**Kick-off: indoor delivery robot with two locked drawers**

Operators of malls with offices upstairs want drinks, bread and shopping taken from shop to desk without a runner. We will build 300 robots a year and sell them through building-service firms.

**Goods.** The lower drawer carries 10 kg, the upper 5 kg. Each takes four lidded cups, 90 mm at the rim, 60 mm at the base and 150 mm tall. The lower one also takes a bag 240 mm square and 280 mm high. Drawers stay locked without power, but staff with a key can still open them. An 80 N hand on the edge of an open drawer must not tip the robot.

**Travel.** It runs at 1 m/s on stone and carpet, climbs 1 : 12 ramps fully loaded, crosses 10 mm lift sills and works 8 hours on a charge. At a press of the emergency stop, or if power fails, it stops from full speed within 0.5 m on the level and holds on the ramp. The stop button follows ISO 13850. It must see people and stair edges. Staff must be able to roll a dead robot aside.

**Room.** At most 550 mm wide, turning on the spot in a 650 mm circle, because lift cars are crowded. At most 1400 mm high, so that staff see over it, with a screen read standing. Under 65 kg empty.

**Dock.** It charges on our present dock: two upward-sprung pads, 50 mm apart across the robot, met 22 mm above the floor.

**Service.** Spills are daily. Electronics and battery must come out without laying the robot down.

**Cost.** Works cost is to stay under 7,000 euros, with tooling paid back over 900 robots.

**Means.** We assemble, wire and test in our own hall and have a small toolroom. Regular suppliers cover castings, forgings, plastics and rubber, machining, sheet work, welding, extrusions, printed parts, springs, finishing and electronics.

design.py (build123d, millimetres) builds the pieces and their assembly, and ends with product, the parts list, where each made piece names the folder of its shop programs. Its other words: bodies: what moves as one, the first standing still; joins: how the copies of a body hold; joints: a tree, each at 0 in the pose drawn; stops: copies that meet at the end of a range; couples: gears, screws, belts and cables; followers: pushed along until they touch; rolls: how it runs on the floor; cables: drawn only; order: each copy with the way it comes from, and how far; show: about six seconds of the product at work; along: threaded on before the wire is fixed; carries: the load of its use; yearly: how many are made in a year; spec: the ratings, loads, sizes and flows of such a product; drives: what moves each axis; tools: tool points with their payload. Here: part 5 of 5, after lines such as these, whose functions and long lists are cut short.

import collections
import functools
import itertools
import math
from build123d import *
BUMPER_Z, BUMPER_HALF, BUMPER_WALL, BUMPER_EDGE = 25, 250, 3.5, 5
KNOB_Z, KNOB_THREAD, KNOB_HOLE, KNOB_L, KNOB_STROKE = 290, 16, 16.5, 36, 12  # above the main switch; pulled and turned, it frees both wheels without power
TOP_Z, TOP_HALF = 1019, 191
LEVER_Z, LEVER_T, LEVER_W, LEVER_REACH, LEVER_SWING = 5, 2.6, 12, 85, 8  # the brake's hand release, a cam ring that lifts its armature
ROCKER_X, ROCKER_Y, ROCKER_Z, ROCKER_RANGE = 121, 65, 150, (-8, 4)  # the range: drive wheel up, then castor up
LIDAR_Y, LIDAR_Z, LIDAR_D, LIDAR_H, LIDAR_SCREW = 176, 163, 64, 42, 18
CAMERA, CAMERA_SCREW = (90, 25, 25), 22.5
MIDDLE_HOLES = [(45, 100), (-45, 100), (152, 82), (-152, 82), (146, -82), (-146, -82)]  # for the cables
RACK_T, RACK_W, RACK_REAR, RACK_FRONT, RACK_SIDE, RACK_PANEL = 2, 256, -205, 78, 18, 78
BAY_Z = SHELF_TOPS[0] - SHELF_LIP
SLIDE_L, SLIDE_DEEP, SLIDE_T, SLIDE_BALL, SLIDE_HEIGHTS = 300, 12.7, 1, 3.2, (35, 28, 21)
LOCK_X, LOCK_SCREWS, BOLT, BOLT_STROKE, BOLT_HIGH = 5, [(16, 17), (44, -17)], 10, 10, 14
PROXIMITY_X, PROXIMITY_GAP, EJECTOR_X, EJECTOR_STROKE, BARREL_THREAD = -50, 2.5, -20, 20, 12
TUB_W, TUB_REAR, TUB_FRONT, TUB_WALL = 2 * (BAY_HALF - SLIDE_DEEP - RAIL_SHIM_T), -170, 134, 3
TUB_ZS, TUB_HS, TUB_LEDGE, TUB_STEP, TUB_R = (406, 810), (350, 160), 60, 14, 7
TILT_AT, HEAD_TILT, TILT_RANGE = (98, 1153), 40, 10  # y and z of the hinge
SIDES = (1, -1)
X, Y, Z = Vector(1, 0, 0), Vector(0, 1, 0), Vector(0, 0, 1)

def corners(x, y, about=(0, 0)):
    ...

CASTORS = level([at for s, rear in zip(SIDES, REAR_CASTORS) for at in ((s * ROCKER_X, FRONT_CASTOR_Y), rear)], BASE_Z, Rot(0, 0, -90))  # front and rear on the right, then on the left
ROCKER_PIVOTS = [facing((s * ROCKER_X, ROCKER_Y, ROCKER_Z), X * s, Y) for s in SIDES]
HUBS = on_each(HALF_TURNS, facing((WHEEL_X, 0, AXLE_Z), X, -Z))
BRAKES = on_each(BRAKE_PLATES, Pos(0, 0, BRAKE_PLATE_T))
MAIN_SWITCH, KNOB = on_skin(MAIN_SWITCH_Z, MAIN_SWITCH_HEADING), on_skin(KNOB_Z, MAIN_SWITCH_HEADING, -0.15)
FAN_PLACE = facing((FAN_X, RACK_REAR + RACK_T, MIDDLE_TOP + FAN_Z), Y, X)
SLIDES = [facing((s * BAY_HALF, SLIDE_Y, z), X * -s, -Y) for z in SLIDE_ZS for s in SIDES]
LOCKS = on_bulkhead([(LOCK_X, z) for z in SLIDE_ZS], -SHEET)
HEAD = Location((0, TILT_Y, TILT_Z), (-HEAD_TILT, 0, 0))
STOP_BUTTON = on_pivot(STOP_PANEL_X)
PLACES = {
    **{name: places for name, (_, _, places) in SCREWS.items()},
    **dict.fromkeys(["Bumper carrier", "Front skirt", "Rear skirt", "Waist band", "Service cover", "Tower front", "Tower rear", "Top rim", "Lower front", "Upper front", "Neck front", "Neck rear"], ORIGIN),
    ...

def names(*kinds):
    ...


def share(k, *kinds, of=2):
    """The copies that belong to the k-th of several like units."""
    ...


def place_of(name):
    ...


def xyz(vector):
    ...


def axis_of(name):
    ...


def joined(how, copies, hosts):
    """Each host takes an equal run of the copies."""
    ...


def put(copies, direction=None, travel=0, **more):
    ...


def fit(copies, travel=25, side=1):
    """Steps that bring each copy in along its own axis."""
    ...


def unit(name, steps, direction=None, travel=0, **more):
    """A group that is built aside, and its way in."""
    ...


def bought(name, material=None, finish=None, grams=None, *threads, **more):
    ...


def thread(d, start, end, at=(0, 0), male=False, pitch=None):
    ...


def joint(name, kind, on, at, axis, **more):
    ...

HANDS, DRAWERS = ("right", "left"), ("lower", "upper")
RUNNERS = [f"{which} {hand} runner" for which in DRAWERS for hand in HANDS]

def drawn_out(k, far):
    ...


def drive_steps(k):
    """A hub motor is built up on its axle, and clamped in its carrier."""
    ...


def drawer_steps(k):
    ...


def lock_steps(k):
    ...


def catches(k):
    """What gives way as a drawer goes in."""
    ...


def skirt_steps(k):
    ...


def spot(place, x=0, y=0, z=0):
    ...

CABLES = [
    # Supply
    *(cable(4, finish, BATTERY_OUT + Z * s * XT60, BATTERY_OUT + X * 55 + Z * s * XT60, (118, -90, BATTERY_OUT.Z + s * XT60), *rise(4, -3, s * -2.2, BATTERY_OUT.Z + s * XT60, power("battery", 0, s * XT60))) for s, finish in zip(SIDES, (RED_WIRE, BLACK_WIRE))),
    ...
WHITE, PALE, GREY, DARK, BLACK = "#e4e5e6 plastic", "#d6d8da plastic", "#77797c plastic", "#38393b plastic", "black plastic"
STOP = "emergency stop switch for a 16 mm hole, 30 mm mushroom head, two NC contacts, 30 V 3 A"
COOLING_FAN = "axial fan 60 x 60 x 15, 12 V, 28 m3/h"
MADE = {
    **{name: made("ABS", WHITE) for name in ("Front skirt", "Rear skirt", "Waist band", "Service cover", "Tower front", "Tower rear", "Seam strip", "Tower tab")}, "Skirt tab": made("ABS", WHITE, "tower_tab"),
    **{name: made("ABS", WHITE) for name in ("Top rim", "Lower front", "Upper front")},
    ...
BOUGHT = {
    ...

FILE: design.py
    "Inertial unit": bought("inertial measuring unit, USB, 5 V 0.3 W", "plastic", "#b8481e plastic", 22),
    "Modem": bought("LTE and Wi-Fi modem, USB, 5 V 4 W", "aluminium", "black paint", 170), "Aerial": bought("rod aerial 80 mm, SMA", "plastic", BLACK, 9),
    "Fan frame": bought(COOLING_FAN, "pbt, glass-filled", BLACK, 24.4), "Fan rotor": bought(COOLING_FAN, "pbt, glass-filled", DARK, 16.8),
    "Lidar": bought("scanning lidar 270 degrees, 25 m, USB, 5 V 3 W", "plastic", BLACK, 170, *(thread(3, 0, 6, at) for at in corners(LIDAR_SCREW, LIDAR_SCREW))),
    "Depth camera": bought("stereo depth camera 90 x 25 x 25, USB, 5 V 2 W", "aluminium", "aluminium", 72, *(thread(3, 0, 6, (s * CAMERA_SCREW, 0)) for s in SIDES)),
    "Sonar": bought("sealed ultrasonic sensor 14 mm, 12 V 0.1 W", "aluminium", "#c9cbcd paint", 7), "Sonar sleeve": bought("silicone sleeve for a 14 mm ultrasonic sensor, 18 mm hole", "silicone", "#55575a rubber", 1),
    "Drop sensor": bought("infrared drop sensor, 5 V 0.15 W", "plastic", BLACK, 6), "Dock receiver": bought("infrared dock beacon receiver, 5 V 0.02 W", "plastic", BLACK, 4),
    "Bumper switch": bought("pressure-sensitive safety edge 16 x 10, 800 long, 24 V", "rubber", "black rubber", 95),
    "Main switch": bought("key switch 22 mm, 30 V 2 A", "zinc", "chrome", 60, thread(22, -12, 0, male=True, pitch=1)),  # its barrel turns with the key
    "Main switch nut": bought("thin nut M22 x 1, 25 across flats", "brass", "nickel", 6, thread(22, 0, 4, pitch=1)),
    "Stop button body": bought(STOP, "pa6", BLACK, 5, thread(16, -9.5, -0.5, male=True, pitch=1)), "Stop button head": bought(STOP, "pa6", "red plastic", 6),
    "Stop button nut": bought(STOP, "pa6", GREY, 1.5, thread(16, 0, 3.9, pitch=1)), "Stop button contacts": bought(STOP, "pa6", GREY, 5),
    "Speaker": bought("mylar cone loudspeaker 40 mm, 8 ohm, 1 W", "steel", BLACK, 9),
    "Touchscreen": bought("9 inch touchscreen with cover glass, 12 V 5 W", "glass", "#101216 plastic", 380),
    "Display computer": bought("display computer with audio amplifier, 12 V 6 W", "aluminium", "black paint", 85), "Head camera": bought("camera module, USB, 5 V 0.8 W", "plastic", BLACK, 5),
}

MIDDLE_GROMMETS, TOP_GROMMETS = names("Grommet")[:len(MIDDLE_HOLES)], names("Grommet")[len(MIDDLE_HOLES):]
SHELVES = names("Bay floor", "Shelf")

product = {
    "name": "Indoor delivery robot with two drawers",
    "yearly": 300,
    "pieces": {**{name: {**entry, "folder": entry["folder"] or name.lower().replace(" ", "_")} for name, entry in MADE.items()}, **BOUGHT},
    "bodies": {
        "frame": ["Base plate-1"],
        **{f"{hand} suspension": [names("Castor stem")[2 * k], *share(k, "Carrier", "Bush", "Axle clamp", "Clamp screw", "Axle", "Potting", "Stator", "Winding", "Encoder reader", "Bearing inner ring",
                                                                      "Brake plate", "Brake plate screw", "Brake body", "Brake screw", "Cable pillar", "Pillar screw")] for k, hand in enumerate(HANDS)},
        **{f"{hand} brake lever": share(k, "Brake lever") for k, hand in enumerate(HANDS)},
        "brake knob": ["Brake knob-1"],
        **{f"{hand} wheel": share(k, "Wheel rim", "Tyre", "Magnet ring", "Hub cover", "Brake cover", "Brake disc", "Hub screw", "Hub cap", "Encoder ring", "Bearing outer ring") for k, hand in enumerate(HANDS)},
        **{f"castor {n}": [name] for n, name in enumerate(names("Castor hood"), 1)},
        **{f"castor wheel {n}": [name] for n, name in enumerate(names("Castor wheel"), 1)},
        **{runner: share(n, "Middle rail", "Slide latch", of=4) for n, runner in enumerate(RUNNERS)},
        **{f"{which} drawer": [f"{which.capitalize()} tub-1", f"{which.capitalize()} front-1", f"Grip-{k + 1}",
                               *share(k, "Drawer rail", "Rail shim", "Rail screw", "Rail nut", "Front insert", "Front screw", "Cup holder"),
                               *share(k, "Striker bar", "Bar nut", "Bar screw", "Tub washer", "Striker shim", "Striker", "Striker nut", "Striker screw")] for k, which in enumerate(DRAWERS)},
        **{f"{which} bolt": share(k, "Lock bolt") for k, which in enumerate(DRAWERS)},
        **{f"{which} ejector": share(k, "Ejector pin") for k, which in enumerate(DRAWERS)},
        "head": names("Head knuckle", "Head housing", "Friction lining", "Stop pin", "Head plate", "Head standoff", "Knuckle screw", "Display computer", "Display screw", "Head window", "Head camera",
                      "Bezel", "Bezel insert", "Bezel screw", "Touchscreen"),
        "stop button": ["Stop button head-1"],
        "fan": ["Fan rotor-1"],
    },
    # Sonar sleeves are made oversize, and are drawn as fitted
    "joins": [
        *joined("glue", names("Stator"), names("Axle")), *joined("glue", names("Potting"), names("Axle")), *joined("glue", names("Encoder reader"), names("Stator")), *joined("glue", names("Magnet ring"), names("Wheel rim")),
        *joined("glue", names("Tyre"), names("Wheel rim")), *joined("glue", names("Encoder ring"), names("Brake cover")), *joined("glue", names("Hub cap"), names("Hub cover")),
        *joined("press", names("Bearing inner ring"), names("Axle")), *joined("press", names("Bearing outer ring"), [name for k in range(2) for name in share(k, "Brake cover", "Hub cover")]),
        *joined("press", names("Bush"), names("Carrier")), *joined("press", names("Fork dowel"), ["Base plate-1"]),
        ["Battery pad-1", "Battery stop-1", "glue"], *joined("press", names("Tray nut"), ["Battery tray-1"]), *joined("snap", MIDDLE_GROMMETS, ["Middle plate-1"]), *joined("snap", TOP_GROMMETS, ["Top plate-1"]),
        *joined("snap", names("Base grommet"), ["Base plate-1"]),
        *joined("press", names("Rack standoff"), ["Control rack-1"]), *joined("press", names("Head standoff"), ["Head plate-1"]), *joined("press", names("Aerial"), ["Modem-1"]),
        *joined("press", names("Shelf nut"), SHELVES), *joined("press", names("Hatch nut"), ["Bay floor-1"]), *joined("press", names("Bulkhead nut"), ["Bulkhead-1"]), *joined("press", names("Cheek nut"), ["Top plate-1"]),
        *joined("press", names("Hanger nut"), names("Skirt hanger")), *joined("press", names("Side nut"), names("Side stay")),
        *joined("press", names("Skirt nut"), names("Shell bracket")[:4]), *joined("press", names("Stay nut"), names("Cover stay")), *joined("press", names("Fan nut"), ["Control rack-1"]),
        *joined("press", names("Lock nut"), names("Lock plate")), *joined("press", names("Bar nut"), names("Striker bar")), *joined("press", names("Striker nut"), names("Striker")),
        ["Drawer gasket-1", "Right wall-1", "glue"], ["Drawer gasket-1", "Left wall-1", "glue"],
        *joined("glue", names("Bumper switch"), ["Bumper carrier-1"]), *joined("glue", names("Bumper"), names("Bumper switch")),
        *joined("glue", names("Cover magnet"), ["Service cover-1"]), *joined("magnet", names("Cover magnet"), ["Middle plate-1"]),
        *joined("glue", names("Shell bracket")[:4], ["Front skirt-1"]), *joined("glue", names("Shell bracket")[4:6] + names("Skirt hanger", "Skirt tab"), ["Rear skirt-1"]),
        *joined("glue", names("Band bracket"), ["Waist band-1"]),
        *([name, "Tower front-1" if place_of(name).position.Y > 0 else "Tower rear-1", "glue"] for name in names("Shell bracket")[6:]),
        *([name, half, "glue"] for name in names("Seam strip") for half in ("Tower front-1", "Tower rear-1")),
        *joined("glue", names("Tower tab", "Top window"), ["Tower front-1"]), ["Low window-1", "Front skirt-1", "glue"],
        *joined("press", names("Sonar sleeve")[:3], ["Front skirt-1"]), *joined("press", names("Sonar sleeve")[3:], ["Rear skirt-1"]), *joined("press", names("Sonar"), names("Sonar sleeve")),
        *joined("glue", names("Grip"), ["Lower front-1", "Upper front-1", "Rear skirt-1"]), ["Dock receiver-1", "Grip-3", "glue"],
        *joined("press", names("Front insert"), ["Lower front-1", "Upper front-1"]), *joined("rests", names("Cup holder"), ["Lower tub-1", "Upper tub-1"]),
        *joined("glue", names("Deck magnet"), ["Top deck-1"]), *joined("magnet", names("Deck magnet"), names("Rim screw")),
        ["Neck panel-1", "Neck rear-1", "glue"], ["Speaker-1", "Neck panel-1", "glue"],
        *joined("glue", names("Friction lining"), ["Head knuckle-1"]), *joined("press", names("Bezel insert"), ["Head housing-1"]),
        ["Head window-1", "Head housing-1", "glue"], ["Head camera-1", "Head window-1", "glue"],
        ["Touchscreen-1", "Bezel-1", "glue"],  # on stretch-release tape, which is pulled out to reach the bezel's screws
    ],
    "joints": [
        *(joint(f"{hand} suspension", "hinge", "frame", ROCKER_PIVOTS[k].position, X, range=list(ROCKER_RANGE)) for k, hand in enumerate(HANDS)),
        *(joint(f"{hand} wheel", "hinge", f"{hand} suspension", HUBS[k].position, -X) for k, hand in enumerate(HANDS)),
        *(joint(f"{hand} brake lever", "hinge", f"{hand} suspension", BRAKES[k].position, -X, range=[0, LEVER_SWING]) for k, hand in enumerate(HANDS)),
        joint("brake knob", "slide", "frame", KNOB.position, KNOB.z_axis.direction, range=[0, KNOB_STROKE], holds_by=["Brake knob-1", "Brake knob body-1"]),
        *(joint(f"castor {n}", "hinge", on, place.position, Z) for n, (on, place) in enumerate(zip(("right suspension", "frame", "left suspension", "frame"), CASTORS), 1)),
        *(joint(f"castor wheel {n + 1}", "hinge", f"castor {n // 2 + 1}", place.position, -X) for n, place in enumerate(PLACES["Castor wheel"])),
        *(entry for k, which in enumerate(DRAWERS) for entry in (
            joint(f"{which} bolt", "slide", "frame", (LOCKS[k] * Pos(0, 0, BOLT_HIGH)).position, X, range=[0, BOLT_STROKE]),
            joint(RUNNERS[2 * k], "slide", "frame", spot(SLIDES[2 * k], z=SLIDE_DEEP / 2), -Y, range=[0, SLIDE_L / 2], after={f"{which} bolt": BOLT_STROKE}),
            joint(RUNNERS[2 * k + 1], "slide", "frame", spot(SLIDES[2 * k + 1], z=SLIDE_DEEP / 2), -Y, range=[0, SLIDE_L / 2], after={f"{which} bolt": BOLT_STROKE, f"{which} drawer": SLIDE_L / 2}),
            joint(f"{which} drawer", "slide", RUNNERS[2 * k], spot(SLIDES[2 * k], z=SLIDE_DEEP / 2), -Y, range=[0, SLIDE_L / 2], after={f"{which} bolt": BOLT_STROKE}),
            joint(f"{which} ejector", "slide", "frame", PLACES["Ejector pin"][k].position, -Y, range=[0, EJECTOR_STROKE]))),
        joint("head", "hinge", "frame", HEAD.position, X, range=[-TILT_RANGE, TILT_RANGE], holds_by=["Friction lining-1", "Right cheek-1"]),
        joint("stop button", "slide", "frame", STOP_BUTTON.position, -X, range=[0, 4]),
        joint("fan", "hinge", "frame", FAN_PLACE.position, Y),
    ],
    "stops": [
        *({"joint": f"{hand} suspension", "at": end, "between": [f"Carrier-{k + 1}", stop]} for k, hand in enumerate(HANDS) for end, stop in zip(ROCKER_RANGE, share(k, "Bump stop"))),
        *({"joint": f"{hand} brake lever", "at": LEVER_SWING, "between": share(k, "Brake lever", "Brake body")} for k, hand in enumerate(HANDS)),
        *({"joint": "brake knob", "at": end, "between": names("Brake knob", "Brake knob body")} for end in (0, KNOB_STROKE)),
        *({"joint": runner, "at": SLIDE_L / 2, "between": share(n, "Middle rail", "Cabinet rail", of=4)} for n, runner in enumerate(RUNNERS)),
        *({"joint": f"{which} drawer", "at": SLIDE_L / 2, "between": share(2 * k, "Drawer rail", "Slide latch", of=4)} for k, which in enumerate(DRAWERS)),
        *({"joint": "head", "at": s * TILT_RANGE, "between": ["Stop pin-1", "Right cheek-1"]} for s in SIDES),
    ],
    "followers": [{"joint": f"{which} ejector", "between": [f"Ejector pin-{k + 1}", f"Striker bar-{k + 1}"], "toward": 1} for k, which in enumerate(DRAWERS)],
    "couples": [{"follows": f"{hand} brake lever", "drive": "brake knob", "ratio": LEVER_SWING / KNOB_STROKE, "cable": True} for k, hand in enumerate(HANDS)],
    "rolls": {"along": [0, 1, 0], "wheels": [*([f"{hand} wheel", f"Tyre-{k + 1}"] for k, hand in enumerate(HANDS)), *([f"castor wheel {n}", name] for n, name in enumerate(names("Castor wheel"), 1))]},
    "drives": [
        *({"joint": f"{hand} wheel", "by": share(k, "Stator", "Magnet ring"), "rated": 5, "peak": 12, "speed": 696, "brake": True} for k, hand in enumerate(HANDS)),
        *({"joint": f"{which} bolt", "by": share(k, "Lock case", "Lock bolt"), "rated": 8, "peak": 30, "speed": 100, "brake": False} for k, which in enumerate(DRAWERS)),
    ],
    "tools": [{"on": f"{which.capitalize()} tub-1", "at": [0, (TUB_FRONT + TUB_REAR) / 2, TUB_ZS[k] + TUB_LEDGE], "payload_kg": (10, 5)[k]} for k, which in enumerate(DRAWERS)],
    "carries": [{"on": ["Cup holder-1"], "newtons": 100}, {"on": ["Cup holder-2"], "newtons": 50}],
    # Rails. Battery, 25.2 V 30 Ah, 30 A: its live lead runs through the 30 A fuse on the power board. The dock's contacts charge it through a 10 A fuse and an ideal diode.
    # Motor rail, 25.2 V 2 x 10 A: behind two 30 A relays in series. Each coil runs through one of the stop button's NC contacts (4-core lead) and a transistor that the control board drops
    #   when a bumper closes. The first relay precharges the rail through 22 ohm, and the control board reads the rail at each start, which shows a welded contact. A diode takes braking energy
    #   back to the pack while the relays are open. Two 10 A fuses feed the driver boards (5 mm two-core, XT30). Each drives three phases, 15 A peak (4.5 mm lead, MR30),
    #   and reads the Hall sensors and the ring encoder (3 mm lead); both plugs pass the grommets.
    # Auxiliary rail, 25.2 V 7.5 A, fused: a transistor starts it softly when the key switch closes (3 mm signal lead), and the control board holds it until the computer has shut down. It feeds
    #   the 19 V 4 A converter for the computer; through 3 A the control board with its two lock outputs (1.2 A to pull in, then chopped to hold; 3 mm leads); and through 2 A the stop button.
    # The brake knob lifts both brakes by hand through two Bowden cables, with the power on or off. Its NC switch (2.5 mm lead) lies in the second relay's coil, so the drives are dead while it is out.
    # 12 V 3 A, from the power board: fan and head (display computer, touchscreen, loudspeaker, camera).
    # 12 V 1 A and 5 V 1 A, from the control board: both sonar chains, drawer switches and the drivers' logic (CAN leads); bumper strips, six drop sensors (the rear three through one OR gate) and dock receiver.
    # USB from the computer, 5 V: lidar, both depth cameras, inertial unit, modem, control board and head.
    # Lidar and depth cameras are to see people and edges in time to stop from full speed: for people this is not met until a safety-rated scanner replaces the lidar, and for edges it is to be tested. Sonars and drop sensors guard reversing, at 0.25 m/s at most: 30 mm to stop on the brakes alone, and 45 of warning before a castor.
    # The bumper guards only the last 0.25 m before an echo, and docking, where the controller creeps at 0.05 m/s: 3 mm to stop, within its stroke. After a trip the robot backs off.
    "cables": CABLES,
    "order": [
        # Chassis
        put(["Base plate-1"]), put(names("Base grommet", "Fork dowel"), Z, 10), put(names("Rocker fork", "Bump stop", "Short post"), Z, 20), *fit(names("Fork screw"), 80), *fit(names("Bump stop screw", "Short post foot screw")),
        *(put([name], -Z, 60) for name in names("Ballast plate")), *fit(names("Ballast screw"), 60),
        *unit("bumper", [put(["Bumper carrier-1"]), *(put([f"{kind}-{k + 1}"], Y * s, 260) for kind in ("Bumper switch", "Bumper") for k, s in enumerate(SIDES))], -Z, 20), *fit(names("Bumper screw")),
        *unit("contacts", [put(["Contact block-1"]), put(names("Charging contact"), -Z, 15), *(step for kind in ("washer", "lug", "spring washer", "nut") for step in fit(names(f"Contact {kind}"), 60))], -Z, 70),
        *fit(names("Contact block screw")),
        put(names("Drop sensor", "Tray spacer"), Z, 20), *fit(names("Drop sensor screw")), *unit("tray", [put(["Battery tray-1"]), *fit(names("Tray nut"), 5)], Z, 130),
        put(names("Battery strap"), Z, 110), *fit(names("Strap screw"), 30),
        *(step for k, hand in enumerate(HANDS) for step in unit(f"{hand} drive", drive_steps(k), Z, 190)), *fit(names("Rocker bolt"), 70), *fit(names("Rocker nut")),
        *(step for k in range(4) for step in unit(f"castor {k + 1}", [put(share(k, "Castor stem", "Castor hood", "Castor wheel", of=4))], -Z, 90)), *fit(names("Castor nut")),
        *unit("lidar", [put(["Lidar stand-1"]), *fit(["Lidar-1"]), *fit(names("Lidar screw")), *fit(["Depth camera-1"]), *fit(names("Low camera screw"))], Z, 40), *fit(names("Stand screw")),
        put(names("Liner nut"), Z, 35), put(["Slot wall-1"], Z, 50), put(["Slot floor-1"], Z, 50), *fit(names("Liner screw")),
        *unit("tower frame", [put(["Middle plate-1"]), put(names("Tall post"), Z, 20), *fit(names("Tall post foot screw")), put(MIDDLE_GROMMETS, Z, 10)], Z, 60),
        *fit(names("Short post head screw", "Rack guide screw")),

        # Drawer bay
        *(put(share(k, "Slot nut", of=5), Z, TOP_Z - BAY_Z) for k in range(5)), put(["Right wall-1"], -X, 30), put(["Left wall-1"], X, 30),
        *(step for k in range(3) for step in unit(f"shelf {k + 1}", [put([SHELVES[k]]), *fit(share(k, "Shelf nut", of=3) + ([] if k else names("Hatch nut")), 8)], -Y, 320)),
        *(put(share(k, "Shelf screw", of=6), path=[xyz(X * -60 * SIDES[k % 2]), [0, 0, -20], [0, -320, 0]]) for k in range(6)),
        *(step for n, name in enumerate(names("Cabinet rail")) for step in unit(f"slide {n + 1}", [put(share(n, "Cabinet rail", "Middle rail", "Slide latch", of=4))], axis_of(name), 20)), *fit(names("Slide screw")),
        *unit("bulkhead", [put(["Bulkhead-1"]), *fit(names("Bulkhead nut"), 5), *fit(names("Cable clip")), *fit(names("Clip screw")),
                           *unit("top camera", [put(["Camera bracket-1"]), *fit(["Depth camera-2"]), *fit(names("Top camera screw"))], Y, 20), *fit(names("Bracket screw"))], Y, 40),
        *fit(names("Bulkhead screw")), put(["Drawer gasket-1"], -Y, 20),
        *unit("top plate", [put(["Top plate-1"]), *fit(names("Cheek nut"), 5), put(TOP_GROMMETS, Z, 10), put(["Modem-1"], Z, 20), *fit(names("Modem screw")), *fit(names("Aerial"))], Z, 20),
        *fit(names("Tall post head screw")),
        # Battery and skin
        put(["Battery-1"], -Y, 360), *unit("battery stop", [put(["Battery stop-1"]), put(["Battery pad-1"], Y, 10)], -Y, 170), *fit(names("Battery stop screw")),
        *unit("front skirt", skirt_steps(0), Y, 260), *fit(names("Skirt screw"), 80), *unit("rear skirt", skirt_steps(1), -Y, 260), *fit(names("Hanger screw")),
        *(step for k in range(2) for step in unit(f"side stay {k + 1}", [put(share(k, "Side stay")), *fit(share(k, "Side nut"), 5)], Z, 20)), *fit(names("Stay screw")[2:]),
        *unit("waist band", [put(["Waist band-1"]), put(names("Band bracket"), -Z, 60)], Z, 880), *fit(names("Band screw", "Side screw")),
        put(names("Brake knob body", "Brake knob"), axis_of("Brake knob-1"), 45), put(["Brake knob nut-1"], path=[xyz(axis_of("Brake knob nut-1") * 40), [0, 0, 55], [120, 0, 0]]),
        *fit(names("Release pull"), 30), put(names("Release nut"), path=[xyz(axis_of("Release nut-1") * 40), [0, 0, 90], [120, 0, 0]]),
        *(step for k in range(2) for step in unit(f"stay {k + 1}", [put(share(k, "Cover stay")), *fit(share(k, "Stay nut"), 5)], path=[[0, -10, 0], [0, 0, 4], [0, -70, 0]])), *fit(names("Stay screw")[:2]),
        *unit("tower", [put(["Tower front-1"]), put(["Top window-1"], Y, 10), put(["Tower tab-1"], -Y, 10), *fit(names("Seam strip"), 10, -1), put(["Tower rear-1"], -Y, 40),
                        *(put([name], X * -math.copysign(1, place_of(name).position.X), 10) for name in names("Shell bracket")[6:])], Z, 760), *fit(names("Tower screw")),
        put(names("Right cheek", "Left cheek"), Z, 40), *fit(names("Cheek screw")), put(["Top rim-1"], Z, 170), *fit(names("Rim screw"), 35),
        # Neck and head
        put(["Neck front-1"], Y, 110),
        *unit("head", [put(["Head housing-1"]), *fit(names("Bezel insert"), 10), *fit(["Head window-1"], 10), *fit(["Head camera-1"], 10, -1), *fit(["Head knuckle-1"], 20, -1), *fit(names("Friction lining"), 10),
                       *unit("head plate", [put(["Head plate-1"]), *fit(names("Head standoff"), 12, -1)], axis_of("Head plate-1"), 40), *fit(names("Knuckle screw")),
                       *fit(["Display computer-1"], 40), *fit(names("Display screw")), *fit(["Bezel-1"], 15), *fit(names("Bezel screw")), *fit(["Touchscreen-1"], 15)], axis_of("Head knuckle-1"), 70),
        *fit(names("Pivot washer"), 10), put(["Disc spring-1"], X, 10), put(["Disc spring-2"], X, 10), *fit(["Pivot bolt-1"], 110), *fit(["Pivot nut-1"], 15), *fit(["Stop pin-1"], 20),
        *unit("stop button", [put(["Stop collar-1"]), put(names("Stop button body", "Stop button head"), X, 25), put(["Stop button nut-1"], -X, 12), put(["Stop button contacts-1"], -X, 10)], -Y, 40),
        *unit("neck rear", [put(["Neck rear-1"]), *fit(["Neck panel-1"], 130), *fit(["Speaker-1"], 130)], path=[[0, -60, 0], [0, -320, 25]]), *fit(names("Barrel screw", "Neck screw"), 30),
        *unit("deck", [put(["Top deck-1"]), *fit(names("Deck magnet"), 5)], path=[[0, 0, 10.5], [0, -8, 3.5], [0, -380, 0]]),
        # Rack, locks and drawers go in from the rear, and come out again with the skin in place. The rack's leads are plugged and unplugged from above, through the bay's floor
        *unit("rack", [put(["Control rack-1"]), put(names("Rack standoff"), -Z, 12), *fit(names("Fan nut"), 5), put(names("Fan frame", "Fan rotor"), Y, 20), *fit(names("Fan screw")),
                       put(names("Power board", "Control board", "Driver board", "Computer", "Converter", "Inertial unit"), Z, 80), *fit(names("Board screw"))], -Y, 330),
        put(names("Rack screw"), path=[[0, 0, RACK_PANEL + 10], [0, -80, 0]]),
        put(["Floor hatch-1"], path=[[0, 0, 10], [0, -330, 0]]), *fit(names("Hatch screw")),
        *unit("service cover", [put(["Service cover-1"]), *fit(names("Cover magnet"), 5)], -Y, 90), *fit(names("Cover screw")),
        *(step for k, which in enumerate(DRAWERS) for step in unit(f"{which} lock", lock_steps(k), -Y, 420)), *fit(names("Lock plate screw")),
        *(step for k, which in enumerate(DRAWERS) for step in unit(f"{which} drawer", drawer_steps(k), -Y, 400, aside=catches(k))),
    ],
    # The controller frees one drawer at a time, with the brakes shut, and only after a forward roll has swung the castors to the rear.
    "show": [
        {"move": {"roll": 500}, "seconds": 1.2},
        {"move": {"head": TILT_RANGE, "lower bolt": BOLT_STROKE}, "seconds": 0.4},
        {"move": drawn_out(0, SLIDE_L), "seconds": 0.8},
        {"move": drawn_out(0, 0), "seconds": 0.7},
        {"move": {"lower bolt": 0, "upper bolt": BOLT_STROKE}, "seconds": 0.2},
        {"move": drawn_out(1, SLIDE_L), "seconds": 0.8},
        {"move": drawn_out(1, 0), "seconds": 0.7},
        {"move": {"head": 0, "upper bolt": 0}, "seconds": 0.4},
        {"move": {"roll": 900}, "seconds": 1},
    ],
    "spec": {"size": [2 * BUMPER_HALF, 2 * BUMPER_HALF, 1257], "grams": 64000, "volts": 25.2, "watts": 71.5, "run_hours": 8},
}
